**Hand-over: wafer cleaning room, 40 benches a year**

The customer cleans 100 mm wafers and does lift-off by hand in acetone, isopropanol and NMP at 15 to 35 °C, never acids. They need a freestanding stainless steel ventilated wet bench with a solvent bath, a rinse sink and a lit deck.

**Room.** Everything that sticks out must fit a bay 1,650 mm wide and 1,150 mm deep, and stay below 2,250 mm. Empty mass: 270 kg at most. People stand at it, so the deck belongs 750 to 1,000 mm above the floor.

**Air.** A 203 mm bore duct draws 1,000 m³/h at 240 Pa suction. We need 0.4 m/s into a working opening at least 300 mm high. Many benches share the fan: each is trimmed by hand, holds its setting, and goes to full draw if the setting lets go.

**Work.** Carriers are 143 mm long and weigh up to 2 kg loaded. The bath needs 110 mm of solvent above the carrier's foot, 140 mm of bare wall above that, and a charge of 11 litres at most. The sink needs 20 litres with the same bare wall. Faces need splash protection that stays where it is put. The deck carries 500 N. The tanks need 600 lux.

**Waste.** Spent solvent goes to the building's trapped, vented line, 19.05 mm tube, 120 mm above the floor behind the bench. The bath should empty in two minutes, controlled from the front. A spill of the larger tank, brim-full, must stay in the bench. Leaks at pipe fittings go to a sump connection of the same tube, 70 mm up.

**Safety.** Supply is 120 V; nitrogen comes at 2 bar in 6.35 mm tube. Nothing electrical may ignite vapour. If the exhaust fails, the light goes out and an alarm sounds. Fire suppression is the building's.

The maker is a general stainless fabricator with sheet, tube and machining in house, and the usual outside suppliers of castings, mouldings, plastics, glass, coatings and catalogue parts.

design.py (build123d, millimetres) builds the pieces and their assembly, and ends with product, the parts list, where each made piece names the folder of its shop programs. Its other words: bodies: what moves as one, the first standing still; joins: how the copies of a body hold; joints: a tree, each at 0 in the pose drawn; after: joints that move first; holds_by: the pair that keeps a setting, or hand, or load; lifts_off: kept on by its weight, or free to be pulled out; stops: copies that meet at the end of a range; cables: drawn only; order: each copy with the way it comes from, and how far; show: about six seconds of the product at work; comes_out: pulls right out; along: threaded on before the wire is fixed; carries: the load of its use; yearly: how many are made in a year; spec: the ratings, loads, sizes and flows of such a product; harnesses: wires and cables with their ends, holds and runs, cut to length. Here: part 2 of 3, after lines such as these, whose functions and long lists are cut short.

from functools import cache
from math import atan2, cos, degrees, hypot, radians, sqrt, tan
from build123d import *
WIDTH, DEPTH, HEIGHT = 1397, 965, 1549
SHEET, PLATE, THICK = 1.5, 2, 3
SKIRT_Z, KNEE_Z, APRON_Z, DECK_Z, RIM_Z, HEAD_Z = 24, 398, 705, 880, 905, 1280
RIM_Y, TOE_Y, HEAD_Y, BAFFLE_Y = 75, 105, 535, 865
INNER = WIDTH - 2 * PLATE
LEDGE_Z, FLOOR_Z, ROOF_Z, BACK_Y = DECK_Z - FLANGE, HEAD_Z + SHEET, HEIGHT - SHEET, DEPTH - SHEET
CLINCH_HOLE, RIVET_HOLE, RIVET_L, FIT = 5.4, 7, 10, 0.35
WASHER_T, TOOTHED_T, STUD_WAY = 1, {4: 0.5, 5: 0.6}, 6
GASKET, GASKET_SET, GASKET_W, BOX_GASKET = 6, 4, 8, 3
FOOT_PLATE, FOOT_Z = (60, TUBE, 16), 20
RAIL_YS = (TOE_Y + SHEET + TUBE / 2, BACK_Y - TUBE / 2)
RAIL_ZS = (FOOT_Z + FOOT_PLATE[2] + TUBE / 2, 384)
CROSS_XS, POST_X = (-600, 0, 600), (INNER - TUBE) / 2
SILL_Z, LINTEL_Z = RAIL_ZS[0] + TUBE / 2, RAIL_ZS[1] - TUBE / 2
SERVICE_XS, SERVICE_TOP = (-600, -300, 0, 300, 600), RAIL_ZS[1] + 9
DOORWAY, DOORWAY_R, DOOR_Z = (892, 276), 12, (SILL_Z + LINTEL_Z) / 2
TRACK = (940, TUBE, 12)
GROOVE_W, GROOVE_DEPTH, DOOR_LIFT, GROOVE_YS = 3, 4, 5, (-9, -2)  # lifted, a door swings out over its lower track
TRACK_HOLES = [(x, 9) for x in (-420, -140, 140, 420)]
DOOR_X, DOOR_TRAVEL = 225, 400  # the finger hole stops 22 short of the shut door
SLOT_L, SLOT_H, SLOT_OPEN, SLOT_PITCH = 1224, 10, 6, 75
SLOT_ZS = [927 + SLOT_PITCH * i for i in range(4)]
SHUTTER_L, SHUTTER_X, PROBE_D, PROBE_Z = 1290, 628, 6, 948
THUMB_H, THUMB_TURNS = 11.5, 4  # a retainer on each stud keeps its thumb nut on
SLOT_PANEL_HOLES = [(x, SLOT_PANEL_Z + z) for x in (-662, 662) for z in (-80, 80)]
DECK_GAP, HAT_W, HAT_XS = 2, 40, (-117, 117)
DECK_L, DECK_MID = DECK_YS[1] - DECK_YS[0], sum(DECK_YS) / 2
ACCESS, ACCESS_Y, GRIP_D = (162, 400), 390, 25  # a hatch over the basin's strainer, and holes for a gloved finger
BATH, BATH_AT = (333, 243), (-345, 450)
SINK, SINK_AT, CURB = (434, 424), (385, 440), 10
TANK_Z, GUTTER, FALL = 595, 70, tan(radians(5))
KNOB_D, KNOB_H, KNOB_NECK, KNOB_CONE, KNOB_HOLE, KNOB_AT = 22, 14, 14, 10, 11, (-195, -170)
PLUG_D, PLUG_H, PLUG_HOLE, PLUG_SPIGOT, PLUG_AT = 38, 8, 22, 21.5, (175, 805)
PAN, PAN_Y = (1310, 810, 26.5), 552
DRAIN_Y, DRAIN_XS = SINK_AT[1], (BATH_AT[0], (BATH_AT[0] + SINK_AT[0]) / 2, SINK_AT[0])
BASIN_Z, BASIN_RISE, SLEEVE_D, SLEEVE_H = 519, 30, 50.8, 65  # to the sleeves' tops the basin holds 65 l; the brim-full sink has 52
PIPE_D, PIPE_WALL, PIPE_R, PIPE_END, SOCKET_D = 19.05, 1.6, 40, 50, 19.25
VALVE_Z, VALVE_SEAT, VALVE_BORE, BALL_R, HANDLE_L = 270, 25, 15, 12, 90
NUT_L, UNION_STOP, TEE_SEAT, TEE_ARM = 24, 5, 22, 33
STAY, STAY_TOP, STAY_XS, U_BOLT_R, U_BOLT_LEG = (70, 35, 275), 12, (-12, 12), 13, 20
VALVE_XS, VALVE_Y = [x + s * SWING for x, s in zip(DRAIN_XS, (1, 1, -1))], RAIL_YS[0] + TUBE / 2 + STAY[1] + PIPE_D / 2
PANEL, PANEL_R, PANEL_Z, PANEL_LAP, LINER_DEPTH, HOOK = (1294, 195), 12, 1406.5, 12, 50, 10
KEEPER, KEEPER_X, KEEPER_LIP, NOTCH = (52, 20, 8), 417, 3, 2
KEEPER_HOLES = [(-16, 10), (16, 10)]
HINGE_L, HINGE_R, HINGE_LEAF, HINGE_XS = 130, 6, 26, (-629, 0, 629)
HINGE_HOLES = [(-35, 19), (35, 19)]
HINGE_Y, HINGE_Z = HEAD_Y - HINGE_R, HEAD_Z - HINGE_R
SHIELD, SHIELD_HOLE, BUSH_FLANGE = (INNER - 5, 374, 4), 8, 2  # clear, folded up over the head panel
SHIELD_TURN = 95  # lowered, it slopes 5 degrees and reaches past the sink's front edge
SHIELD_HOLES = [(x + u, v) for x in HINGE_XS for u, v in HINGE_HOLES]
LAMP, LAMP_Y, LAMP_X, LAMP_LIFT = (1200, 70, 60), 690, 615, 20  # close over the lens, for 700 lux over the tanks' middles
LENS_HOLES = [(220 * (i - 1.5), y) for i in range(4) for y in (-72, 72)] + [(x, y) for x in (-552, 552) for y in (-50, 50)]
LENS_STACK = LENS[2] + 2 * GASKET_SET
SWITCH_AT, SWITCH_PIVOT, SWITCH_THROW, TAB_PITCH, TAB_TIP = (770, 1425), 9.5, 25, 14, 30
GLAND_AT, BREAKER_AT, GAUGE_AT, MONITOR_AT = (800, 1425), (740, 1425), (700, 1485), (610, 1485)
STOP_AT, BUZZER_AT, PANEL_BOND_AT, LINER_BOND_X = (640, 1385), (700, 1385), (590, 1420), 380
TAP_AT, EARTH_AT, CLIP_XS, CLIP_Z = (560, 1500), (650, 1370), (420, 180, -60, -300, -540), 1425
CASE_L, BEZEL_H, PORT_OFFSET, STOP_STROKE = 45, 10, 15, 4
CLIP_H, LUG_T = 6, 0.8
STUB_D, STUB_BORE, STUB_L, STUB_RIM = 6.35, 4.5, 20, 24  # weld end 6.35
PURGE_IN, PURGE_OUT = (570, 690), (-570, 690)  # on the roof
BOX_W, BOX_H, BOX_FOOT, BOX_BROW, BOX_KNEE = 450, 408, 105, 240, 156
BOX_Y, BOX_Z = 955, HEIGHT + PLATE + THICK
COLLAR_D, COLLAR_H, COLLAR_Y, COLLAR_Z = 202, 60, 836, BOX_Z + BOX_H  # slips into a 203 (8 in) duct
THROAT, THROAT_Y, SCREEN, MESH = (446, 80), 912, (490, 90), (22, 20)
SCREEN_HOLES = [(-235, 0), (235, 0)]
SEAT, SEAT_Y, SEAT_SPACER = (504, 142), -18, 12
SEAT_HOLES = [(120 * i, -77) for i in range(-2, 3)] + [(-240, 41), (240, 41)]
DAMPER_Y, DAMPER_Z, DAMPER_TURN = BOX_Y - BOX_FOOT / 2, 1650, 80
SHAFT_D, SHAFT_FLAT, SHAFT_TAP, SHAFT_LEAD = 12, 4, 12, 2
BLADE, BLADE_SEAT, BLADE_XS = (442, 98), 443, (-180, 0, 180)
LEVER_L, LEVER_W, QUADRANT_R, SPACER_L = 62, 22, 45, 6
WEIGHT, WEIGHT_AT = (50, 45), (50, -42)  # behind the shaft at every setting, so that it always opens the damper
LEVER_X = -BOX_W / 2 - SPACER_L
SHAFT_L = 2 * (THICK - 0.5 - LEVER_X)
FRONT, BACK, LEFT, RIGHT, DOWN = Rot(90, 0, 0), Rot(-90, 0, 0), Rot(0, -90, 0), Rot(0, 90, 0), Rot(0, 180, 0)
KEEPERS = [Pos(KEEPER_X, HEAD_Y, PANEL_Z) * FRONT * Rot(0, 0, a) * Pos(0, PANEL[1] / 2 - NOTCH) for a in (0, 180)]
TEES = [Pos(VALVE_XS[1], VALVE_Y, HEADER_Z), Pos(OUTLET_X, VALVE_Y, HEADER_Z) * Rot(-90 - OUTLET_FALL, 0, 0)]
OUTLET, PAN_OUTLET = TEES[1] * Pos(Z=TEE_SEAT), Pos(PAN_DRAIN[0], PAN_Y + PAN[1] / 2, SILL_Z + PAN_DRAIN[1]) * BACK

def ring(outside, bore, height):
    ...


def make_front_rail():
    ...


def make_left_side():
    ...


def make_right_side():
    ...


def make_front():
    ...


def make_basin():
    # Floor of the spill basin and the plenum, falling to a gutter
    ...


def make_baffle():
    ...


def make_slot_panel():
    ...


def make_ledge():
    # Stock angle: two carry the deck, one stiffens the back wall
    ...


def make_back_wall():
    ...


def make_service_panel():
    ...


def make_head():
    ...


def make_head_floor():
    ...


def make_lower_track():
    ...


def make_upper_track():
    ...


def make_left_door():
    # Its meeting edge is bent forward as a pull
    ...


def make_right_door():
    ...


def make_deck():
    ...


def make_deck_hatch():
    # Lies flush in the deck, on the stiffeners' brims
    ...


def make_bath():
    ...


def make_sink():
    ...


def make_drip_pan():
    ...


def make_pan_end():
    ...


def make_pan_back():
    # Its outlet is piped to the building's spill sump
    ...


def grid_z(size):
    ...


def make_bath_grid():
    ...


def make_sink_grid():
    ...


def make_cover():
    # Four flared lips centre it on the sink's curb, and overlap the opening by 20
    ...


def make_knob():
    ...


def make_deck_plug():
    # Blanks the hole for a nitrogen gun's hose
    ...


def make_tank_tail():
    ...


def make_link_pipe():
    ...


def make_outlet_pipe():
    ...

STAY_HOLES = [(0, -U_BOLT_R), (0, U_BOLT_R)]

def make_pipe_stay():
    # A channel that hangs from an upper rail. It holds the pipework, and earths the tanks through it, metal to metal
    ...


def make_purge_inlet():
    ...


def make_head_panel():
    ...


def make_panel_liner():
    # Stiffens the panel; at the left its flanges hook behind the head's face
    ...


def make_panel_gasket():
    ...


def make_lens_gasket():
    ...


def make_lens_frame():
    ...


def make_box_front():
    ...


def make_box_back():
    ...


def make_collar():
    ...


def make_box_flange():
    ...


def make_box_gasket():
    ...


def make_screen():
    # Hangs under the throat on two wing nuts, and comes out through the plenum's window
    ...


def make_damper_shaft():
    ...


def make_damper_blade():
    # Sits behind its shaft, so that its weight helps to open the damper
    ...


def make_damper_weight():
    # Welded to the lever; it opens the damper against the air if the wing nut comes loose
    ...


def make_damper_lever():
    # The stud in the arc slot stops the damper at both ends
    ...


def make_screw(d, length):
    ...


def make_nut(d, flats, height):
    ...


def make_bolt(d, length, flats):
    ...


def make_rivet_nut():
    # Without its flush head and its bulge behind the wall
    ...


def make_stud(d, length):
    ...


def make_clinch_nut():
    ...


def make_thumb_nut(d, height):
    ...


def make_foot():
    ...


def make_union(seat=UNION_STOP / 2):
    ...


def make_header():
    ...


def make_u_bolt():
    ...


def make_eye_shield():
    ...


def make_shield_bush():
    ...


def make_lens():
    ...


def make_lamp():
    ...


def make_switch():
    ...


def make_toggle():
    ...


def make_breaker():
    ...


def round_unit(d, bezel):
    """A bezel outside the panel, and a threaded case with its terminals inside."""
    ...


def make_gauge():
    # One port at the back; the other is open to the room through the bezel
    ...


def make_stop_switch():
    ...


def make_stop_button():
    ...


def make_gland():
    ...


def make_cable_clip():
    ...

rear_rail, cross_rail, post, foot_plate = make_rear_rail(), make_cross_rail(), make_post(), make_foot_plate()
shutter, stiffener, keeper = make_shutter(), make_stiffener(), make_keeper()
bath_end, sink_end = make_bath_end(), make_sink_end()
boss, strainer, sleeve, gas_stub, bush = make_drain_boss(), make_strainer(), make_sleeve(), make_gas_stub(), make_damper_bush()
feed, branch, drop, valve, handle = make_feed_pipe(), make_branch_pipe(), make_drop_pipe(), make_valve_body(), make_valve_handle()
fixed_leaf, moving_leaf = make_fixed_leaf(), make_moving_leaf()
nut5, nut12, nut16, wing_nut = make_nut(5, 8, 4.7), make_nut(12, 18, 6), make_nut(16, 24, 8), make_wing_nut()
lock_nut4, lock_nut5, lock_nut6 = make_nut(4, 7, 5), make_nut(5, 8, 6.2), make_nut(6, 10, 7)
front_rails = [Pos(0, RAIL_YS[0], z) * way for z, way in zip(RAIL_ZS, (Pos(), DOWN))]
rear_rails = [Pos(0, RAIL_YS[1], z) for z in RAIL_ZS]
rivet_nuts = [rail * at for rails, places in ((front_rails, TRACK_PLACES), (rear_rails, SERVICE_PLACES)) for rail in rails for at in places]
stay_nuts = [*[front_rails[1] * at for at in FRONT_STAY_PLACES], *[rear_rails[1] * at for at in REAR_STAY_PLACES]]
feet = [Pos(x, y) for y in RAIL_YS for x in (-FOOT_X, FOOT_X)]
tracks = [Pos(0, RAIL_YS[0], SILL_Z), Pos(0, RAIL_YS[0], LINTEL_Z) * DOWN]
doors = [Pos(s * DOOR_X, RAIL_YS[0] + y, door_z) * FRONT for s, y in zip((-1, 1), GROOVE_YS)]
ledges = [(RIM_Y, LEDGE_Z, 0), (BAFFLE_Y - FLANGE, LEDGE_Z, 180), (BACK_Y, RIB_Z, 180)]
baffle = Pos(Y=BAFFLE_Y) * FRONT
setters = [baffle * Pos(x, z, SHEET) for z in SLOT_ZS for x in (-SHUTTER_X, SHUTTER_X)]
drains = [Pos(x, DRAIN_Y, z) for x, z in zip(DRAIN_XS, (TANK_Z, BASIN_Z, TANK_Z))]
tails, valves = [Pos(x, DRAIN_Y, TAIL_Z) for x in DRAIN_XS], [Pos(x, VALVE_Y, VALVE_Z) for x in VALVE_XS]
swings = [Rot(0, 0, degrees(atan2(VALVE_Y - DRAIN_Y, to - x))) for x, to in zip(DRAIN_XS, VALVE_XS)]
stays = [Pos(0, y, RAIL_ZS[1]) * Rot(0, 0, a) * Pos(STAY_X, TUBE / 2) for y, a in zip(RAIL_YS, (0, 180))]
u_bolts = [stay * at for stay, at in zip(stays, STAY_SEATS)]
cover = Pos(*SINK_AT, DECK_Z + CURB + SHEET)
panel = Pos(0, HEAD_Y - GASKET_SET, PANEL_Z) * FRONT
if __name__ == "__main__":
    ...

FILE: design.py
    shield = Pos(0, HINGE_Y - HINGE_R, HINGE_Z) * FRONT
    hinge_screws = [Pos(x, HEAD_Y + SHEET, HINGE_Z + z) * BACK for x, z in SHIELD_HOLES]
    shield_screws = [shield * Pos(x, z, SHIELD[2] + BUSH_FLANGE) for x, z in SHIELD_HOLES]
    window, seat = Pos(0, LAMP_Y, FLOOR_Z + SHEET), Pos(0, THROAT_Y, HEIGHT)
    screen = Pos(0, THROAT_Y, ROOF_Z) * DOWN
    damper = Pos(0, DAMPER_Y, DAMPER_Z)
    blade_screws = [damper * BACK * Pos(x, 0, SHAFT_FLAT + SHEET) for x in BLADE_XS]

    lever_screw = damper * Pos(X=LEVER_X - THICK - WASHER_T) * LEFT
    clamp = Pos(-BOX_W / 2, DAMPER_Y, DAMPER_Z - QUADRANT_R) * LEFT
    switch = Pos(-WIDTH / 2, *SWITCH_AT) * LEFT
    breaker, gauge, monitor, stop, buzzer, gland = (Pos(WIDTH / 2, *at) * RIGHT for at in (BREAKER_AT, GAUGE_AT, MONITOR_AT, STOP_AT, BUZZER_AT, GLAND_AT))
    earths = [baffle * Pos(EARTH_AT), Pos(INNER / 2, *PANEL_BOND_AT) * LEFT, panel * Pos(LINER_BOND_X, 0, -SHEET) * DOWN]
    behind, locked, lugged = Pos(Z=-PLATE) * DOWN, Pos(Z=TOOTHED_T[4]), Pos(Z=LUG_T + TOOTHED_T[5])

    assembly = Compound(children=[
        *[at * make_front_rail() for at in front_rails],  # Front rail
        *[at * rear_rail for at in rear_rails],  # Rear rail
        *[at * DOWN * make_rivet_nut() for at in rivet_nuts + stay_nuts],  # Rivet nut
        *[Pos(x, sum(RAIL_YS) / 2, RAIL_ZS[0]) * Rot(0, 0, 90) * cross_rail for x in CROSS_XS],  # Cross rail
        *[Pos(s * POST_X, y, DOOR_Z) * Rot(0, 90 * s, 0) * post for y in RAIL_YS for s in (-1, 1)],  # Post
        *[at * Pos(Z=FOOT_Z) * foot_plate for at in feet],  # Foot plate
        *[at * make_foot() for at in feet],  # Foot
        *[at * Pos(Z=FOOT_Z) * DOWN * nut16 for at in feet],  # Foot nut
        Pos(-WIDTH / 2, 0) * make_left_side(),  # Left side-1
        Pos(INNER / 2, 0) * make_right_side(),  # Right side-1
        Pos() * make_front(),  # Front-1
        Pos(0, DRAIN_Y, BASIN_Z) * make_basin(),  # Basin-1
        Pos(0, BAFFLE_Y, DECK_Z) * make_baffle(),  # Baffle-1
        *[baffle * Pos(x, z, -SHEET) * DOWN * make_clinch_nut() for x, z in SLOT_PANEL_HOLES],  # Baffle nut
        baffle * make_slot_panel(),  # Slot panel-1
        *[baffle * Pos(x, z, SHEET) * make_screw(4, 10) for x, z in SLOT_PANEL_HOLES],  # Baffle screw
        *[Pos(0, y, z) * Rot(0, 0, a) * DOWN * make_ledge() for y, z, a in ledges],  # Ledge
        Pos(0, HEAD_Y, HEAD_Z) * make_head(),  # Head-1
        Pos(0, LAMP_Y, FLOOR_Z) * make_head_floor(),  # Head floor-1
        Pos(0, DEPTH - SHEET / 2, ROOF_Z) * make_back_wall(),  # Back wall-1
        Pos(0, DEPTH - SHEET / 2) * make_service_panel(),  # Service panel-1
        *[Pos(x, DEPTH, z) * BACK * make_screw(5, 12) for z in RAIL_ZS for x in SERVICE_XS],  # Service screw
        *[Pos(0, BAFFLE_Y, z) * shutter for z in SLOT_ZS],  # Shutter
        *[at * Pos(Z=-2 * SHEET) * make_stud(5, 20) for at in setters],  # Shutter stud
        *[at * make_thumb_nut(5, THUMB_H) for at in setters],  # Thumb nut
        *[at * Pos(Z=THUMB_H + 0.8 * THUMB_TURNS) * ring(11.5, 5, 1) for at in setters],  # Retainer
        tracks[0] * make_lower_track(),  # Lower track-1
        tracks[1] * make_upper_track(),  # Upper track-1
        *[at * Pos(x, y, TRACK[2]) * make_screw(5, 25) for at in tracks for x, y in TRACK_HOLES],  # Track screw
        doors[0] * make_left_door(),  # Left door-1
        doors[1] * make_right_door(),  # Right door-1
        Pos(Z=DECK_Z) * make_deck(),  # Deck-1
        *[Pos(x, DECK_MID, DECK_Z - PLATE) * stiffener for x in HAT_XS],  # Stiffener
        Pos(0, ACCESS_Y, DECK_Z - PLATE) * make_deck_hatch(),  # Deck hatch-1
        Pos(*PLUG_AT, DECK_Z) * make_deck_plug(),  # Deck plug-1
        Pos(*BATH_AT, TANK_Z) * make_bath(),  # Bath-1
        *[Pos(*BATH_AT, TANK_Z) * Pos(Y=s * (BATH[1] - SHEET) / 2) * bath_end for s in (-1, 1)],  # Bath end
        Pos(*BATH_AT, grid_z(BATH)) * make_bath_grid(),  # Bath grid-1
        Pos(*SINK_AT, TANK_Z) * make_sink(),  # Sink-1
        *[Pos(*SINK_AT, TANK_Z) * Pos(Y=s * (SINK[1] - SHEET) / 2) * sink_end for s in (-1, 1)],  # Sink end
        Pos(*SINK_AT, grid_z(SINK)) * make_sink_grid(),  # Sink grid-1
        cover * make_cover(),  # Cover-1
        cover * Pos(*KNOB_AT, -SHEET) * make_stud(4, 10),  # Knob stud-1
        cover * Pos(KNOB_AT) * make_knob(),  # Knob-1
        Pos(0, PAN_Y, SILL_Z) * make_drip_pan(),  # Drip pan-1
        Pos(0, PAN_Y - (PAN[1] - SHEET) / 2, SILL_Z) * make_pan_end(),  # Pan end-1
        Pos(0, PAN_Y + (PAN[1] - SHEET) / 2, SILL_Z) * make_pan_back(),  # Pan back-1
        *[at * boss for at in drains],  # Drain boss
        *[at * strainer for at in drains],  # Strainer
        *[at * DOWN * make_screw(4, 10) for at in drains],  # Strainer screw
        *[at * Pos(Z=SHEET) * make_thumb_nut(4, 9.2) for at in drains],  # Strainer nut
        *[Pos(x, DRAIN_Y, BASIN_Z + SHEET) * sleeve for x in DRAIN_XS[::2]],  # Sleeve
        *[at * make_tank_tail() for at in tails[::2]],  # Tank tail
        *[at * Pos(Z=-UNION_STOP / 2) * make_union() for at in tails],  # Union
        *[at * Pos(Z=-UNION_STOP) * swing * feed for at, swing in zip(tails, swings)],  # Feed pipe
        *[at * valve for at in valves],  # Valve body
        *[at * handle for at in valves],  # Valve handle
        *[at * Pos(Z=-VALVE_SEAT) * Rot(0, 0, a) * branch for at, a in zip(valves[::2], (0, 180))],  # Branch pipe
        *[at * drop for at in (TEES[0] * Pos(Z=TEE_SEAT), tails[1], PAN_OUTLET)],  # Drop pipe
        *[at * make_header() for at in TEES],  # Header
        TEES[0] * LEFT * Pos(Z=TEE_SEAT) * make_link_pipe(),  # Link pipe-1
        OUTLET * make_outlet_pipe(),  # Outlet pipe-1
        *[at * make_pipe_stay() for at in stays],  # Pipe stay
        *[at * Pos(Z=PLATE) * make_screw(5, 12) for at in stay_nuts],  # Stay screw
        *[at * Pos(Z=U_BOLT_R - 6 / 2 - PIPE_D) * make_u_bolt() for at in u_bolts],  # U bolt
        *[at * Pos(x, y, PLATE) * lock_nut6 for at in u_bolts for x, y in STAY_HOLES],  # Stay nut
        panel * make_head_panel(),  # Head panel-1
        panel * make_panel_liner(),  # Panel liner-1
        panel * Pos(Z=-(GASKET + GASKET_SET) / 2) * make_panel_gasket(),  # Panel gasket-1
        *[at * keeper for at in KEEPERS],  # Keeper
        *[at * Pos(x, y, KEEPER[2]) * make_screw(4, 12) for at in KEEPERS for x, y in KEEPER_HOLES],  # Keeper screw
        *[at * Pos(x, y, -SHEET) * DOWN * make_clinch_nut() for at in KEEPERS for x, y in KEEPER_HOLES],  # Keeper nut
        shield * make_eye_shield(),  # Eye shield-1
        *[Pos(x, HINGE_Y, HINGE_Z) * fixed_leaf for x in HINGE_XS],  # Fixed leaf
        *[Pos(x, HINGE_Y, HINGE_Z) * moving_leaf for x in HINGE_XS],  # Moving leaf
        *[at * locked * make_bolt(4, 6, 7) for at in hinge_screws],  # Hinge screw
        *[at * locked * make_screw(4, 12) for at in shield_screws],  # Shield screw
        *[at * make_shield_bush() for at in shield_screws],  # Shield bush
        lever_screw * DOWN * ring(16, 4.3, WASHER_T),  # Wide washer-1
        *[at * ring(8, 4.3, TOOTHED_T[4]) for at in (*hinge_screws, *shield_screws, *blade_screws, lever_screw)],  # Lock washer
        *[window * Pos(Z=z) * make_lens_gasket() for z in (0, LENS_STACK - GASKET)],  # Lens gasket
        window * Pos(Z=GASKET_SET) * make_lens(),  # Lens-1
        window * Pos(Z=LENS_STACK) * make_lens_frame(),  # Lens frame-1
        *[window * Pos(x, y, -SHEET) * make_stud(4, 25) for x, y in LENS_HOLES],  # Lens stud
        *[window * Pos(at) * ring(8, 4.3, LENS_STACK) for at in LENS_HOLES],  # Lens spacer
        *[window * Pos(x, y, LENS_STACK + THICK) * lock_nut4 for x, y in LENS_HOLES],  # Lens nut
        window * make_lamp(),  # Lamp-1
        *[window * Pos(x, 0, -SHEET) * make_stud(5, 16) for x in (-LAMP_X, LAMP_X)],  # Lamp stud
        *[window * Pos(x, 0, PLATE) * lock_nut5 for x in (-LAMP_X, LAMP_X)],  # Lamp nut
        switch * make_switch(),  # Switch-1
        switch * Pos(Z=SWITCH_PIVOT) * Rot(0, -SWITCH_THROW, 0) * make_toggle(),  # Toggle-1
        breaker * make_breaker(),  # Breaker-1
        gauge * make_gauge(),  # Gauge-1
        monitor * make_gauge(),  # Purge switch-1
        *[at * behind * ring(73, 63, 8) for at in (gauge, monitor)],  # Gauge ring
        stop * make_stop_switch(),  # Stop switch-1
        stop * Pos(Z=STOP_STROKE) * make_stop_button(),  # Stop button-1
        buzzer * round_unit(22, 30),  # Buzzer-1
        *[at * behind * ring(29, 22, 8) for at in (stop, buzzer)],  # Mounting ring
        *[at * nut12 for at in (switch, breaker)],  # Panel nut
        gland * make_gland(),  # Gland-1
        gland * behind * make_nut(16, 20, 5),  # Gland nut-1
        *[at * Pos(Z=-t) * make_stud(5, 12) for at, t in zip(earths, (SHEET, PLATE, SHEET))],  # Earth stud
        *[at * Pos(Z=LUG_T) * ring(10, 5.3, TOOTHED_T[5]) for at in earths],  # Toothed washer
        *[at * lugged * nut5 for at in earths],  # Earth nut
        *[Pos(x, BAFFLE_Y, CLIP_Z) * FRONT * make_cable_clip() for x in CLIP_XS],  # Cable clip
        Pos(*PURGE_IN, HEIGHT) * make_purge_inlet(),  # Purge inlet-1
        *[at * gas_stub for at in (Pos(*PURGE_OUT, HEIGHT), baffle * Pos(TAP_AT))],  # Gas stub
        screen * make_screen(),  # Screen-1
        *[screen * Pos(x, y, -SHEET) * make_stud(5, 12) for x, y in SCREEN_HOLES],  # Screen stud
        *[screen * Pos(x, y, PLATE) * wing_nut for x, y in SCREEN_HOLES],  # Screen nut
        seat * make_box_gasket(),  # Box gasket-1
        seat * Pos(Z=PLATE) * make_box_flange(),  # Box flange-1
        *[seat * Pos(at) * ring(SEAT_SPACER, 5.3, PLATE) for at in SEAT_HOLES],  # Box spacer
        *[seat * Pos(x, y, -SHEET) * make_stud(5, 16) for x, y in SEAT_HOLES],  # Box stud
        *[Pos(x, THROAT_Y + y, BOX_Z) * lock_nut5 for x, y in SEAT_HOLES],  # Box nut
        Pos(0, BOX_Y, BOX_Z) * make_box_back(),  # Box back-1
        Pos(0, BOX_Y, BOX_Z) * make_box_front(),  # Box front-1
        Pos(0, COLLAR_Y, COLLAR_Z) * make_collar(),  # Collar-1
        *[damper * way * Pos(Z=BOX_W / 2 - SHEET) * bush for way in (LEFT, RIGHT)],  # Damper bush
        damper * BACK * make_damper_shaft(),  # Damper shaft-1
        damper * BACK * Pos(Z=SHAFT_FLAT) * make_damper_blade(),  # Damper blade-1
        *[at * locked * make_screw(4, 10) for at in blade_screws],  # Blade screw
        damper * Pos(X=LEVER_X - THICK) * Location(Plane.YZ) * make_damper_lever(),  # Damper lever-1
        damper * Pos(LEVER_X - THICK, *WEIGHT_AT) * LEFT * make_damper_weight(),  # Damper weight-1
        lever_screw * locked * make_screw(4, 10),  # Lever screw-1
        clamp * Pos(Z=-SHEET) * make_stud(5, 20),  # Clamp stud-1
        clamp * ring(14, 5.3, SPACER_L),  # Clamp spacer-1
        clamp * Pos(Z=SPACER_L + THICK) * ring(15, 5.3, WASHER_T),  # Clamp washer-1
        clamp * Pos(Z=SPACER_L + THICK + WASHER_T) * wing_nut,  # Wing nut-1
    ])


def copies(name, count):
    return [f"{name}-{i + 1}" for i in range(count)]


def pair(name, i):
    return copies(name, 2 * i)[-2:]


def made(names, material, finish):
    return {name: {"folder": name.lower().replace(" ", "_"), "material": material, "finish": finish} for name in names}


def standard(size):
    return {"bought": size, "material": "stainless steel 304", "finish": STEEL}


def thread(d, pitch, place, length, male=False):
    """A thread that runs from the place along its -z."""
    return {"male": male, "d": d, "pitch": pitch, "from": list(place.position), "to": list((place * Pos(Z=-length)).position)}


def weld_end(name, d, place):
    return [name, f"weld end {d}", list(place.position), list(place.z_axis.direction)]


def joined(how, one, others):
    return [[other, one, how] for other in others]


def put(names, *path):
    """A step of assembly; the path leads from the copies' place outward."""
    return {"put": [names] if isinstance(names, str) else names, **({"path": path} if path else {})}


def group(name, steps, *path):
    return [{"group": name, "steps": steps}, put("@" + name, *path)]


STEEL = "brushed stainless steel"
SIDES = ["Left side-1", "Right side-1"]
VALVES = ["bath valve", "basin valve", "sink valve"]
VALVE = {"bought": "ball valve, 316 with PTFE seats, compression ends for 19.05 tube", "material": "stainless steel 316", "finish": STEEL}
# The three hinges hold 20.4 Nm against the shield's 9.6; their pins, bands and bushes are stainless
HINGE = {"bought": "torque hinge 130 mm, 6.8 Nm, with M4 bushes and a stop at 95 degrees", "material": "acetal (POM)", "finish": "white plastic", "grams": 50}
SWITCH = {"bought": "sealed toggle switch 250 V 6 A", "finish": "light grey plastic"}
STOP = {"bought": "emergency stop switch 22 mm, latching, 250 V 3 A", "grams": 20}
FITTING = {"material": "stainless steel 316L", "finish": STEEL}
GLASS = {"material": "glass", "finish": "clear"}
FERRULES = {"by": "ferrule", "out": [-1, 0, 0], "row": [0, 1, 0], "pitch": 8}
SPADES = {"by": "spade 6.3", "row": [0, 0, 1], "pitch": TAB_PITCH}
LOCK_WASHERS, RIVET_NUTS = copies("Lock washer", 16), copies("Rivet nut", 22)
BUSH_THREAD = [thread(12, 1, Pos(Z=12), 14, male=True)]
GAUGE_THREAD, CASE_THREAD = [thread(63, 1.5, Pos(), CASE_L, male=True)], [thread(22, 1, Pos(), CASE_L, male=True)]
TAILS, OUTFALLS = ["Tank tail-1", "Drop pipe-2", "Tank tail-2"], ["Branch pipe-1", "Drop pipe-1", "Branch pipe-2"]

pieces = {
    **made(["Front rail", "Rear rail", "Cross rail", "Post", "Foot plate", "Left side", "Right side", "Front", "Baffle", "Ledge", "Pipe stay",
            "Shutter", "Back wall", "Service panel", "Head", "Head floor", "Lens frame", "Drip pan", "Pan end", "Pan back", "Screen",
            "Slot panel", "Box flange", "Box back", "Box front", "Collar", "Damper shaft", "Damper blade"], "stainless steel 304", STEEL),
    **made(["Basin", "Deck", "Stiffener", "Deck plug", "Bath", "Bath end", "Bath grid", "Sink", "Sink end", "Sink grid", "Cover",
            "Knob", "Deck hatch", "Drain boss", "Strainer", "Sleeve", "Tank tail", "Feed pipe", "Branch pipe", "Drop pipe", "Link pipe",
            "Outlet pipe", "Gas stub", "Purge inlet"], "stainless steel 316L", STEEL),
    **made(["Head panel", "Panel liner", "Left door", "Right door"], "stainless steel 304", "#e8601c paint"),
    **made(["Damper lever", "Damper weight"], "stainless steel 304", "black paint"),
    **made(["Lower track", "Upper track"], "UHMW-PE", "white plastic"),
    **made(["Keeper"], "acetal (POM)", "white plastic"),
    **made(["Damper bush"], "PTFE", "white plastic"),
    **made(["Box gasket", "Lens gasket", "Panel gasket"], "foam", "black rubber"),  # EPDM sponge
    "Service screw": standard("ISO7380 M5x12"), "Track screw": standard("ISO7380 M5x25"), "Keeper screw": standard("ISO7380 M4x12"),
    "Clamp washer": standard("wide washer 5.3 x 15 x 1"),
    "Hinge screw": standard("ISO4017 M4x6"), "Shield screw": standard("ISO7380 M4x12"), "Blade screw": standard("ISO7380 M4x10"),
    "Lever screw": standard("ISO7380 M4x10"), "Wide washer": standard("wide washer 4.3 x 16 x 1"),
    "Shutter stud": standard("STUD M5x20"), "Knob stud": standard("STUD M4x10"), "Lens stud": standard("STUD M4x25"),
    "Earth stud": standard("STUD M5x12"), "Box stud": standard("STUD M5x16"), "Clamp stud": standard("STUD M5x20"),
    "Lamp stud": standard("STUD M5x16"), "Lamp nut": standard("ISO7040 M5"), "Stay nut": standard("ISO7040 M6"),
    "Lens nut": standard("ISO10511 M4"), "Box nut": standard("ISO7040 M5"), "Earth nut": standard("ISO4032 M5"),
    "Stay screw": standard("ISO7380 M5x12"), "Foot nut": standard("ISO4035 M16"), "Keeper nut": standard("CLINCH M4"),
    "Thumb nut": standard("DIN466 M5"), "Wing nut": standard("DIN315 M5"), "Panel nut": standard("ISO4035 M12x1"),
    "Baffle screw": standard("ISO7380 M4x10"), "Baffle nut": standard("CLINCH M4"), "Retainer": standard("push-on retaining clip for a 5 mm stud"),
    "Screen stud": standard("STUD M5x12"), "Screen nut": standard("DIN315 M5"),
    "Strainer screw": {**standard("ISO7380 M4x10"), **FITTING}, "Strainer nut": {**standard("DIN466 M4"), **FITTING},
    "Clamp spacer": standard("round spacer 5.3 x 14 x 6"), "Lens spacer": standard("round spacer 4.3 x 8 x 13"),
    "Box spacer": standard("round spacer 5.3 x 12 x 2"),
    "Toothed washer": standard("toothed lock washer DIN6797 M5"), "Lock washer": standard("toothed lock washer DIN6797 M4"),
    "Shield bush": {"bought": "nylon shoulder washer M4, 16 x 2, shank 6 x 3", "material": "PA6", "finish": "white plastic"},
    "Eye shield": {**GLASS, "bought": "toughened safety glass 4 mm, edges ground and holes drilled before toughening"},
    "Lens": {**GLASS, "bought": "toughened safety glass 5 mm, edges ground"},
    "Rivet nut": {**standard("blind rivet nut M5, flush head"), "threads": [thread(5, 0.8, Pos(Z=RIVET_L), 6)]},
    "U bolt": {**standard("U bolt M6 for 19 mm tube"),
               "threads": [thread(6, 1, Pos(0, y, U_BOLT_LEG), 18, male=True) for y in (-U_BOLT_R, U_BOLT_R)]},
    "Gland": {"bought": "GLAND M16"},
    "Gland nut": {**standard("gland lock nut M16x1.5"), "threads": [thread(16, 1.5, DOWN, 5)]},
    "Foot": {"bought": "levelling foot M16 x 50, nylon pad 46, 5 kN", "material": "stainless steel 304", "finish": "white plastic",
             "grams": 110, "threads": [thread(16, 2, Pos(Z=62), 50, male=True)]},
    "Valve body": VALVE,
    "Valve handle": VALVE,
    "Union": {**FITTING, "bought": "compression union for 19.05 tube"},
    "Header": {**FITTING, "bought": "socket weld tee for 19.05 tube"},
    "Fixed leaf": {**HINGE, "threads": [thread(4, 0.7, Pos(x, HINGE_R, z) * BACK, HINGE_R) for x, z in HINGE_HOLES]},
    "Moving leaf": {**HINGE, "threads": [thread(4, 0.7, Pos(x, -HINGE_R, z) * FRONT, HINGE_R) for x, z in HINGE_HOLES]},
    "Lamp": {"bought": "vapour-tight LED lamp 120 V 20 W, class II, 1200 mm, on end brackets", "finish": "white plastic", "grams": 1400},
    "Switch": {**SWITCH, "grams": 25, "threads": BUSH_THREAD},
    "Toggle": {**SWITCH, "grams": 3},
    "Breaker": {"bought": "thermal circuit breaker (resettable fuse) 250 V 1 A", "finish": "black plastic", "grams": 25, "threads": BUSH_THREAD},
    # Under 75 Pa of suction in the plenum, it puts the lamp out and sounds the buzzer
    "Gauge": {"bought": "differential pressure gauge 0 to 250 Pa with sealed changeover switch 250 V 1 A", "finish": "black plastic",
              "grams": 250, "threads": GAUGE_THREAD},
    # First in the circuit: it closes after 45 min of purge (four changes of the head's gas), and cuts both poles under 25 Pa
    "Purge switch": {"bought": "indicating purge pressure switch 0 to 250 Pa with timer, Ex ec nC, two poles, 120 V 3 A",
                     "finish": "black plastic", "grams": 250, "threads": GAUGE_THREAD},
    "Gauge ring": {"bought": "knurled mounting ring M53x1.5", "material": "PA6", "finish": "black plastic", "threads": [thread(63, 1.5, DOWN, 8)]},
    "Stop switch": {**STOP, "finish": "yellow plastic", "threads": CASE_THREAD},
    "Stop button": {**STOP, "finish": "red plastic"},
    "Buzzer": {"bought": "sealed panel buzzer 22 mm, 120 V 2 W", "finish": "black plastic", "grams": 25, "threads": CASE_THREAD},
    "Mounting ring": {"bought": "knurled mounting ring M22x1", "material": "PA6", "finish": "black plastic", "threads": [thread(22, 1, DOWN, 8)]},
    "Cable clip": {"bought": "self-adhesive cable clip 6 mm", "material": "PA6", "finish": "white plastic"},
}
for name, threads in {
    "Foot plate": [thread(16, 2, DOWN, FOOT_PLATE[2])],
    "Knob": [thread(4, 0.7, DOWN, KNOB_HOLE - 1.2)],
    "Damper shaft": [thread(4, 0.7, at, 10) for at in (Pos(-SHAFT_L / 2, 0) * LEFT, *[Pos(x, 0, SHAFT_FLAT) for x in BLADE_XS])],
}.items():
    pieces[name]["threads"] = threads

product = {
    "name": "Stainless steel ventilated wet bench",
    "yearly": 40,
    "pieces": pieces,
    "bodies": {
        "frame": [],
        "left door": ["Left door-1"], "right door": ["Right door-1"],
        "shield": ["Eye shield-1", *copies("Moving leaf", 3), *copies("Shield screw", 6), *copies("Shield bush", 6), *LOCK_WASHERS[6:12]],
        "damper": ["Damper shaft-1", "Damper blade-1", "Damper lever-1", "Damper weight-1", "Wide washer-1", "Lever screw-1",
                   *copies("Blade screw", 3), *LOCK_WASHERS[12:]],
        "wing nut": ["Wing nut-1"], "stop button": ["Stop button-1"], "toggle": ["Toggle-1"],
        **{name: [f"Valve handle-{i}"] for i, name in enumerate(VALVES, 1)},
        **{f"shutter {i}": [f"Shutter-{i}", *pair("Shutter stud", i), *pair("Retainer", i)] for i in range(1, 5)},
        **{f"thumb nut {i}": [f"Thumb nut-{i}"] for i in range(1, 9)},
    },
    "joins": [
        # TIG welds, seal welded wherever liquid or vapour is held
        *joined("weld", "Front rail-1", [*copies("Cross rail", 3), "Post-1", "Post-2", "Foot plate-1", "Foot plate-2", "Front-1"]),
        *joined("weld", "Rear rail-1", [*copies("Cross rail", 3), "Post-3", "Post-4", "Foot plate-3", "Foot plate-4"]),
        *joined("weld", "Front rail-2", ["Post-1", "Post-2", "Front-1"]),
        *joined("weld", "Rear rail-2", ["Post-3", "Post-4", "Back wall-1"]),
        *joined("weld", "Left side-1", ["Post-1", "Post-3"]),
        *joined("weld", "Right side-1", ["Post-2", "Post-4"]),
        *[join for name in SIDES for join in joined("weld", name, ["Front-1", "Basin-1", "Baffle-1", "Head-1", "Head floor-1", "Back wall-1"])],
        *joined("weld", "Ledge-1", ["Front-1", *SIDES]),
        *joined("weld", "Ledge-2", ["Baffle-1", *SIDES]),
        ["Ledge-3", "Back wall-1", "weld"],
        *joined("weld", "Basin-1", ["Front-1", "Back wall-1", "Drain boss-2", *copies("Sleeve", 2)]),
        *joined("weld", "Baffle-1", ["Head-1", "Head floor-1", "Gas stub-2"]),
        *joined("weld", "Head-1", ["Head floor-1", "Back wall-1", "Purge inlet-1", "Gas stub-1"]),
        *joined("weld", "Bath-1", [*copies("Bath end", 2), "Drain boss-1"]),
        *joined("weld", "Sink-1", [*copies("Sink end", 2), "Drain boss-3"]),
        *joined("weld", "Deck-1", ["Bath-1", "Sink-1", *copies("Bath end", 2), *copies("Sink end", 2)]),
        *[[tail, f"Drain boss-{i}", "weld"] for i, tail in enumerate(TAILS, 1)],
        *joined("weld", "Drip pan-1", ["Pan end-1", "Pan back-1"]), ["Drop pipe-3", "Pan back-1", "weld"],
        *joined("weld", "Header-1", ["Branch pipe-2", "Drop pipe-1", "Link pipe-1"]),
        *joined("weld", "Header-2", ["Branch pipe-1", "Outlet pipe-1", "Link pipe-1"]),
        *joined("weld", "Box front-1", ["Box back-1", "Box flange-1", "Collar-1"]),
        ["Box back-1", "Box flange-1", "weld"],
        ["Damper weight-1", "Damper lever-1", "weld"],
        # Spot welds
        *joined("weld", "Deck-1", copies("Stiffener", 2)),
        ["Panel liner-1", "Head panel-1", "weld"],
        # Hardened self-clinching studs and nuts: the sheet flows into a groove under the head
        *joined("press", "Head-1", [*copies("Box stud", 7), *copies("Screen stud", 2), *copies("Keeper nut", 4)]),
        *joined("press", "Head floor-1", [*copies("Lens stud", 12), *copies("Lamp stud", 2)]),
        *[[f"Shutter stud-{i + 1}", f"Shutter-{i // 2 + 1}", "press"] for i in range(8)],
        *joined("press", "Baffle-1", ["Earth stud-1", *copies("Baffle nut", 4)]),
        ["Earth stud-2", "Right side-1", "press"], ["Earth stud-3", "Panel liner-1", "press"],
        ["Knob stud-1", "Cover-1", "press"], ["Clamp stud-1", "Box back-1", "press"],
        # The rivet nuts are upset behind the tube's wall
        *joined("crimp", "Front rail-1", RIVET_NUTS[:4]), *joined("crimp", "Front rail-2", RIVET_NUTS[4:8] + RIVET_NUTS[18:20]),
        *joined("crimp", "Rear rail-1", RIVET_NUTS[8:13]), *joined("crimp", "Rear rail-2", RIVET_NUTS[13:18] + RIVET_NUTS[20:]),
        # Each union's nut swages a ferrule onto its pipe, and can be undone
        *[join for i, tail in enumerate(TAILS, 1) for join in joined("crimp", f"Union-{i}", [tail, f"Feed pipe-{i}"])],
        *[join for i, outfall in enumerate(OUTFALLS, 1) for join in joined("crimp", f"Valve body-{i}", [f"Feed pipe-{i}", outfall])],
        # Push-on clips, drawn without their prongs
        *[[f"Retainer-{i}", f"Shutter stud-{i}", "clamp"] for i in range(1, 9)],
        # Self-adhesive
        *joined("glue", "Baffle-1", copies("Cable clip", 5)),
        ["Panel gasket-1", "Head panel-1", "glue"], ["Lens gasket-1", "Head floor-1", "glue"], ["Lens gasket-2", "Lens frame-1", "glue"],
        # Held by their weight; the deck, whose stiffeners also lie on the ledges, is lifted by its hatchway once two unions are off
        ["Deck-1", "Ledge-1", "rests"], ["Deck-1", "Ledge-2", "rests"], ["Deck plug-1", "Deck-1", "rests"],
        ["Bath grid-1", "Bath-1", "rests"], ["Sink grid-1", "Sink-1", "rests"], *[["Deck hatch-1", hat, "rests"] for hat in copies("Stiffener", 2)],
        *[["Cover-1", wall, "rests"] for wall in ("Sink-1", *copies("Sink end", 2))],
        *[["Drip pan-1", rail, "rests"] for rail in copies("Cross rail", 3)],
        *[[f"Strainer-{i}", f"Drain boss-{i}", "rests"] for i in (1, 2, 3)],
    ],
    "joints": [
        *[{"name": name, "type": "slide", "on": "frame", "moves": name, "at": [0, RAIL_YS[0] + y, DOOR_Z], "axis": [way, 0, 0],
           "range": [0, DOOR_TRAVEL], "lifts_off": True} for name, y, way in zip(("left door", "right door"), GROOVE_YS, (1, -1))],
        # All three hinges hold the shield
        {"name": "shield", "type": "hinge", "on": "frame", "moves": "shield", "at": [0, HINGE_Y, HINGE_Z], "axis": [1, 0, 0],
         "range": [0, SHIELD_TURN], "holds_by": ["Fixed leaf-2", "Moving leaf-2"]},
        {"name": "wing nut", "type": "screw", "on": "frame", "moves": "wing nut", "at": [LEVER_X, DAMPER_Y, DAMPER_Z - QUADRANT_R],
         "axis": [-1, 0, 0], "pitch": 0.8, "range": [0, 11 * 360], "comes_out": True},
        {"name": "damper", "type": "hinge", "on": "frame", "moves": "damper", "at": [0, DAMPER_Y, DAMPER_Z], "axis": [1, 0, 0],
         "range": [0, DAMPER_TURN], "after": {"wing nut": 360}, "holds_by": ["Wing nut-1", "Damper lever-1"]},
        {"name": "emergency stop", "type": "slide", "on": "frame", "moves": "stop button", "at": [WIDTH / 2, *STOP_AT],
         "axis": [-1, 0, 0], "range": [0, STOP_STROKE], "holds_by": ["Stop switch-1", "Stop button-1"]},
        {"name": "switch", "type": "hinge", "on": "frame", "moves": "toggle", "at": [-WIDTH / 2 - SWITCH_PIVOT, *SWITCH_AT],
         "axis": [0, 1, 0], "range": [0, 2 * SWITCH_THROW], "holds_by": ["Switch-1", "Toggle-1"]},
        *[{"name": name, "type": "hinge", "on": "frame", "moves": name, "at": [x, VALVE_Y, VALVE_Z], "axis": [0, 1, 0], "range": [0, 90],
           "holds_by": [f"Valve body-{i}", f"Valve handle-{i}"]} for i, (name, x) in enumerate(zip(VALVES, VALVE_XS), 1)],
        *[{"name": f"shutter {i}", "type": "slide", "on": "frame", "moves": f"shutter {i}", "at": [0, BAFFLE_Y, z], "axis": [0, 0, 1],
           "range": [SLOT_OPEN - SLOT_H, SLOT_OPEN], "after": {f"thumb nut {2 * i - 1}": 90, f"thumb nut {2 * i}": 90},
           "holds_by": [f"Thumb nut-{2 * i}", "Slot panel-1"]} for i, z in enumerate(SLOT_ZS, 1)],
        *[{"name": f"thumb nut {i + 1}", "type": "screw", "on": f"shutter {i // 2 + 1}", "moves": f"thumb nut {i + 1}", "pitch": 0.8,
           "at": [(-SHUTTER_X, SHUTTER_X)[i % 2], BAFFLE_Y, SLOT_ZS[i // 2]], "axis": [0, -1, 0], "range": [0, THUMB_TURNS * 360]}
          for i in range(8)],
    ],
    "stops": [
        *[{"joint": name, "at": at, "between": [f"{name.capitalize()}-1", "Lower track-1"]}
          for name in ("left door", "right door") for at in (0, DOOR_TRAVEL)],
        {"joint": "shield", "at": 0, "between": ["Moving leaf-2", "Fixed leaf-2"]},
        {"joint": "shield", "at": SHIELD_TURN, "between": ["Moving leaf-2", "Head-1"]},
        *[{"joint": "damper", "at": at, "between": ["Damper lever-1", "Clamp stud-1"]} for at in (0, DAMPER_TURN)],
        {"joint": "emergency stop", "at": STOP_STROKE, "between": ["Stop button-1", "Stop switch-1"]},
        *[{"joint": f"thumb nut {i}", "at": THUMB_TURNS * 360, "between": [f"Thumb nut-{i}", f"Retainer-{i}"]} for i in range(1, 9)],
        *[{"joint": name, "at": at, "between": [f"Valve handle-{i}", f"Valve body-{i}"]} for i, name in enumerate(VALVES, 1) for at in (0, 90)],
        *[{"joint": f"shutter {i}", "at": at, "between": [f"Shutter stud-{2 * i}", "Slot panel-1"]}
          for i in range(1, 5) for at in (SLOT_OPEN - SLOT_H, SLOT_OPEN)],
    ],
    "order": [
        put(["Front rail-1", "Rear rail-1"]),
        put(copies("Cross rail", 3), (0, 0, 60)),
        put(copies("Foot plate", 4), (0, 0, -20)),
        put(copies("Post", 4), (0, 0, 60)),
        put(["Front rail-2", "Rear rail-2"], (0, 0, 60)),
        put("Left side-1", (-60, 0, 0)),
        *group("right side", [put("Right side-1"), put("Earth stud-2", (30, 0, 0))], (60, 0, 0)),
        *group("front", [put("Front-1"), put("Ledge-1", (0, 30, 0))], (0, -200, 0)),
        *group("basin", [put("Basin-1"), put(copies("Sleeve", 2), (0, 0, 60)), put("Drain boss-2", (0, 0, -30)),
                         put("Drop pipe-2", (0, 0, -30))], (0, 1000, 0)),
        *group("baffle", [put("Baffle-1"), put(["Earth stud-1", *copies("Baffle nut", 4)], (0, 30, 0)),
                          put(["Ledge-2", "Gas stub-2"], (0, -30, 0))], (0, 200, 0)),
        *group("head floor", [put("Head floor-1"), put([*copies("Lens stud", 12), *copies("Lamp stud", 2)], (0, 0, -30))], (0, -900, 0)),
        *group("head", [put("Head-1"), put(copies("Box stud", 7), (0, 0, -30)), put(copies("Keeper nut", 4), (0, 30, 0)),
                        put([*copies("Screen stud", 2), "Purge inlet-1", "Gas stub-1"], (0, 0, 30))], (0, -20, 0), (0, 0, 15), (0, -1000, 0)),
        *group("back wall", [put("Back wall-1"), put("Ledge-3", (0, -30, 0))], (0, 60, 0)),  # the shell's last weld, before it is passivated
        put(RIVET_NUTS[:4], (0, 0, 30)), put(RIVET_NUTS[4:8], (0, 0, -30)), put(RIVET_NUTS[8:20], (0, 30, 0)), put(RIVET_NUTS[20:], (0, -30, 0)),
        *[step for i in range(1, 5) for step in group(f"foot {i}", [put(f"Foot-{i}"), put(f"Foot nut-{i}", (0, 0, 60))], (0, 0, -60))],
        *group("doors", [put("Lower track-1"), put(["Left door-1", "Right door-1"], (0, 0, 30)), put("Upper track-1", (0, 0, 30))], (0, 900, 0)),
        put(copies("Track screw", 4), (0, 0, 30)),
        put(copies("Track screw", 8)[4:], (0, 0, -30)),
        *[put(names, (0, 0, -400), (0, -700, 0)) for names in ("Screen-1", copies("Screen nut", 2))],
        *group("slot panel", [
            put("Slot panel-1"),
            *[step for i in range(1, 5) for step in group(f"shutter {i}", [put(f"Shutter-{i}"), put(pair("Shutter stud", i), (0, 30, 0))], (0, 60, 0))],
            put(copies("Thumb nut", 8), (0, -30, 0)), put(copies("Retainer", 8), (0, -30, 0)),
        ], (0, -450, 0), (0, 0, 60), (0, -500, 0)),
        put(copies("Baffle screw", 4), (0, -30, 0)),
        *group("deck", [
            put("Deck-1"), put(copies("Stiffener", 2), (0, 0, -40)),
            *[step for name, boss, tail in (("Bath", 1, 1), ("Sink", 3, 2)) for step in group(name.lower(), [
                put(f"{name}-1"), put(f"{name} end-1", (0, -30, 0)), put(f"{name} end-2", (0, 30, 0)),
                put(f"Drain boss-{boss}", (0, 0, -30)), put(f"Tank tail-{tail}", (0, 0, -30))], (0, 0, -60))],
        ], (0, 0, 350), (0, -325, 0), (0, 0, 120), (0, -600, 0)),
        *[put(copies(name, 3), (0, 0, -150), (0, 900, 0)) for name in ("Union", "Feed pipe")],
        *[put([f"Valve body-{i}", f"Valve handle-{i}"], (0, 0, -60), (0, 900, 0)) for i in (1, 2, 3)],
        put("Pipe stay-1", (-100, 0, 0), (0, 60, 0), (0, 0, -40), (0, 900, 0)),
        put(pair("Stay screw", 1), (0, 60, 0), (0, 0, -80), (0, 900, 0)),
        *group("pipework", [put("Link pipe-1"), put("Header-1", (30, 0, 0)), put("Header-2", (-30, 0, 0)), put("Drop pipe-1", (0, 0, 30)),
                            put("Branch pipe-1", (-30, 0, 0)), put("Branch pipe-2", (30, 0, 0)),
                            put("Outlet pipe-1", tuple(OUTLET.z_axis.direction * 30))], (0, 0, -40), (0, 900, 0)),
        put("Pipe stay-2", (0, 0, -40), (0, 200, 0)),
        put(pair("Stay screw", 2), (0, -20, 0), (80, 0, -80), (0, 200, 0)),
        put("U bolt-1", (0, 900, 0)), put(pair("Stay nut", 1), (0, -15, 0), (-100, 0, 0), (0, 0, 80), (0, 900, 0)),
        put("U bolt-2", (-50, 0, 0), (0, 200, 0)), put(pair("Stay nut", 2), (100, 0, 0), (0, 200, 0)),
        *group("pan", [put("Drip pan-1"), put("Pan end-1", (0, -30, 0)), put("Pan back-1", (0, 30, 0)), put("Drop pipe-3", (0, 30, 0))], (0, 900, 0)),
        *[put(names, (0, 0, 60), (0, -300, 0)) for names in ("Lens gasket-1", copies("Lens spacer", 12), "Lens-1")],
        *group("lens frame", [put("Lens frame-1"), put("Lens gasket-2", (0, 0, -30))], (0, 0, 60), (0, -300, 0)),
        *[put(names, (0, 0, 60), (0, -300, 0)) for names in (copies("Lens nut", 12), "Lamp-1", copies("Lamp nut", 2))],
        put(["Switch-1", "Toggle-1"], (15, 0, 0), (0, 0, 2), (40, 0, 19), (60, 0, 0), (0, -300, 0)),
        put("Panel nut-1", (-12.1, 0, 0), (0, 0, -2.5), (-40, 0, -19)),
        put("Breaker-1", (-120, 0, 0), (0, -300, 0)),
        put(["Gland-1", "Panel nut-2"], (40, 0, 0)),
        put("Gland nut-1", (-100, 0, 0), (0, -400, 0)),
        put(["Gauge-1", "Purge switch-1", "Buzzer-1"], (80, 0, 0)),
        put(["Stop switch-1", "Stop button-1"], (80, 0, 0)),
        put(copies("Gauge ring", 2), (-120, 0, 0), (0, 0, -50), (0, -300, 0)),
        put(copies("Mounting ring", 2), (-100, 0, 0), (0, -300, 0)),
        *[put(names, (0, -30, 0), (-80, 0, 30), (0, -400, 0)) for names in (copies("Cable clip", 5), "Toothed washer-1", "Earth nut-1")],
        *[put(name, (-100, 0, 0), (0, -200, 0)) for name in ("Toothed washer-2", "Earth nut-2")],
        put(["Box gasket-1", *copies("Box spacer", 7)], (0, 0, 30)),
        *group("exhaust box", [
            put("Box back-1"), put("Clamp stud-1", (30, 0, 0)), put("Box front-1", (0, -250, 0)),
            put("Box flange-1", (0, 0, -30)), put("Collar-1", (0, 0, 30)),
            put("Damper bush-1", (20, 0, 0), (0, 0, -130)), put("Damper bush-2", (-20, 0, 0), (0, 0, -130)),
            put("Damper shaft-1", (-500, 0, 0)), put("Damper blade-1", (0, 10, 0), (0, 0, -170)),
            *[put(names, (0, 15, 0), (0, 0, -130)) for names in (LOCK_WASHERS[12:15], copies("Blade screw", 3))],
            put("Clamp spacer-1", (-30, 0, 0)),
            *group("damper lever", [put("Damper lever-1"), put("Damper weight-1", (-30, 0, 0))], (-30, 0, 0)),
            *[put(name, (-30, 0, 0)) for name in (
                "Wide washer-1", LOCK_WASHERS[15], "Lever screw-1", "Clamp washer-1", "Wing nut-1")],
        ], (0, 0, 40)),
        put(copies("Box nut", 7), (0, 0, 15)),
        *[put([f"Fixed leaf-{i}", f"Moving leaf-{i}"], (0, -30, 0)) for i in (1, 2, 3)],
        *[put(pair(name, i), (0, 20, 0), (-x / 5, 0, 60), (0, -100, 0))
          for name in ("Lock washer", "Hinge screw") for i, x in enumerate(HINGE_XS, 1)],
        # With its earth lead under the nut, the panel is hooked in at the left and swung shut
        *group("head panel", [put("Panel liner-1"), put("Earth stud-3", (0, -30, 0)), put("Head panel-1", (0, -30, 0)),
                              put("Panel gasket-1", (-HOOK, 0, 0), (0, 70, 0)),
                              put("Toothed washer-3", (0, 60, 0)), put("Earth nut-3", (0, 60, 0))], (HOOK, 0, 0), (0, -80, 0)),
        put(copies("Keeper", 2), (0, -30, 0)),
        put(copies("Keeper screw", 4), (0, -30, 0)),
        put("Eye shield-1", (0, -30, 0)),
        *[put(names, (0, -30, 0)) for names in (copies("Shield bush", 6), LOCK_WASHERS[6:12], copies("Shield screw", 6))],
        *[step for i in (1, 2, 3) for step in group(f"strainer {i}", [
            put(f"Strainer-{i}"), put(f"Strainer screw-{i}", (0, 0, -30)), put(f"Strainer nut-{i}", (0, 0, 30))], (0, 0, 450))],
        put(["Bath grid-1", "Sink grid-1", "Deck hatch-1", "Deck plug-1"], (0, 0, 350), (0, -900, 0)),

        *group("cover", [put("Cover-1"), put("Knob stud-1", (0, 0, -30)), put("Knob-1", (0, 0, 30))], (0, 0, 60), (0, -700, 0)),
        put("Service panel-1", (0, 30, 0)),
        put(copies("Service screw", 10), (0, 30, 0)),
    ],
    "show": [
        {"move": {"switch": 2 * SWITCH_THROW}, "seconds": 0.3},
        {"light": True, "seconds": 0.4},
        {"move": {"wing nut": 360}, "seconds": 0.4},
        {"move": {"damper": 40}, "seconds": 0.6},
        {"move": {"wing nut": 0}, "seconds": 0.4},
        {"move": {"shield": SHIELD_TURN}, "seconds": 1.6},
        {"move": {"left door": DOOR_TRAVEL}, "seconds": 1.3},
        {"move": {"bath valve": 90}, "seconds": 0.8},
    ],
    "carries": [{"on": ["Deck-1"], "newtons": 500}],
    "harnesses": [
        {"name": "Lamp circuit", "after": "Cable clip-5",
         "ends": {"supply": {"by": "open", "at": [WIDTH / 2 + 70, DEPTH, GLAND_AT[1]], "out": [0, -1, 0]},
                  "jacket": {"by": "strip", "at": [INNER / 2 - 25, *GLAND_AT], "along": [-1, 0, 0]},
                  "earth": {"on": "Earth stud-1", "by": "ring M5", "at": [EARTH_AT[0], BAFFLE_Y, EARTH_AT[1]], "out": [-1, 0, 0], "row": [0, -1, 0]},
                  "breaker": {"on": "Breaker-1", **SPADES, "at": [WIDTH / 2 - TAB_TIP, *BREAKER_AT], "out": [-1, 0, 0]},
                  **{end: {"on": on, **FERRULES, "at": [WIDTH / 2 - CASE_L, y, z - below]} for end, on, (y, z), below in (
                      ("purge", "Purge switch-1", MONITOR_AT, PORT_OFFSET), ("gauge", "Gauge-1", GAUGE_AT, PORT_OFFSET),
                      ("stop", "Stop switch-1", STOP_AT, 0), ("buzzer", "Buzzer-1", BUZZER_AT, 0))},
                  "switch": {"on": "Switch-1", **SPADES, "at": [TAB_TIP - WIDTH / 2, *SWITCH_AT], "out": [1, 0, 0]},
                  "lamp": {"on": "Lamp-1", "by": "ferrule", "at": [480, LAMP_Y + LAMP[1] / 2, FLOOR_Z + 65], "out": [0, 1, 0], "row": [1, 0, 0], "pitch": 8}},
         "holds": {"gland": {"by": "Gland-1", "at": [WIDTH / 2 + 10, *GLAND_AT], "along": [-1, 0, 0]},
                   "fork": {"at": [560, GLAND_AT[0], CLIP_Z], "along": [-1, 0, 0]},
                   "fan": {"at": [560, 665, CLIP_Z], "along": [1, 0, 0]},
                   **{f"clip{i}": {"by": f"Cable clip-{i}", "at": [x, BAFFLE_Y - CLIP_H, CLIP_Z], "along": [-1, 0, 0]} for i, x in enumerate(CLIP_XS, 1)}},
         "runs": [["supply", 200, "gland", 37, "jacket"], ["jacket", 280, "earth"],
                  *[{"via": via, "cover": "grey sleeve"} for via in (
                      ["jacket", 115, "fork"], ["breaker", 125, "fork"], ["fork", 165, "lamp"], ["fork", 145, "fan"],
                      ["fan", 125, "purge"], ["fan", 115, "gauge"], ["fan", 110, "stop"], ["fan", 110, "buzzer"],
                      ["fork", 160, "clip1", 245, "clip2", 245, "clip3", 245, "clip4", 245, "clip5", 160, "switch"])]],
         "cables": [{"kind": "3x1 cable", "d": 6.3, "from": "supply", "to": "jacket",
                     "cores": [["L", "1", "1", "black", 0.2], ["N", "2", "2", "white", 0.2], ["PE", "3", "3", "green-yellow"]]}],
         "wires": [["L", "jacket.1", "purge.1", "1 mm2 black", 0.2], ["N", "jacket.2", "purge.2", "1 mm2 white", 0.2],
                   ["L purged", "purge.3", "breaker.1", "1 mm2 black", 0.2], ["L fused", "breaker.2", "stop.1", "1 mm2 black", 0.2],
                   ["L enabled", "stop.2", "gauge.1", "1 mm2 black", 0.2], ["L exhausted", "gauge.2", "switch.1", "1 mm2 black", 0.2],
                   ["L alarm", "gauge.3", "buzzer.1", "1 mm2 red", 0.02], ["L switched", "switch.2", "lamp.1", "1 mm2 red", 0.2],
                   # These two share a twin ferrule
                   ["N purged", "purge.4", "lamp.2", "1 mm2 white", 0.2], ["N purged", "purge.4", "buzzer.2", "1 mm2 white", 0.02],
                   ["PE", "jacket.3", "earth.1", "1 mm2 green-yellow"]]},
        {"name": "Panel bond", "after": "Cable clip-5",
         "ends": {"shell": {"on": "Earth stud-2", "by": "ring M5", "at": [INNER / 2, *PANEL_BOND_AT], "out": [0, 0, -1], "row": [-1, 0, 0]},
                  "panel": {"on": "Earth stud-3", "by": "ring M5", "at": [LINER_BOND_X, HEAD_Y - GASKET_SET + SHEET, PANEL_Z],
                            "out": [1, 0, 0], "row": [0, 1, 0]}},
         "runs": [["shell", 420, "panel"]],
         "wires": [["PE", "shell.1", "panel.1", "2.5 mm2 flex green-yellow"]]},
        {"name": "Gauge hose", "after": "Earth nut-1",
         "ends": {"tap": {"on": "Gas stub-2", "by": "fitting", "at": [TAP_AT[0], BAFFLE_Y - STUB_L, TAP_AT[1]], "out": [0, -1, 0]},
                  "gauge": {"on": "Gauge-1", "by": "fitting", "at": [WIDTH / 2 - CASE_L - STUB_L, GAUGE_AT[0], GAUGE_AT[1] + PORT_OFFSET], "out": [-1, 0, 0]}},
         "runs": [["tap", 185, "gauge"]],
         "cables": [{"kind": "PTFE hose", "d": STUB_D, "from": "tap", "to": "gauge"}]},  # a compression union at each end
    ],
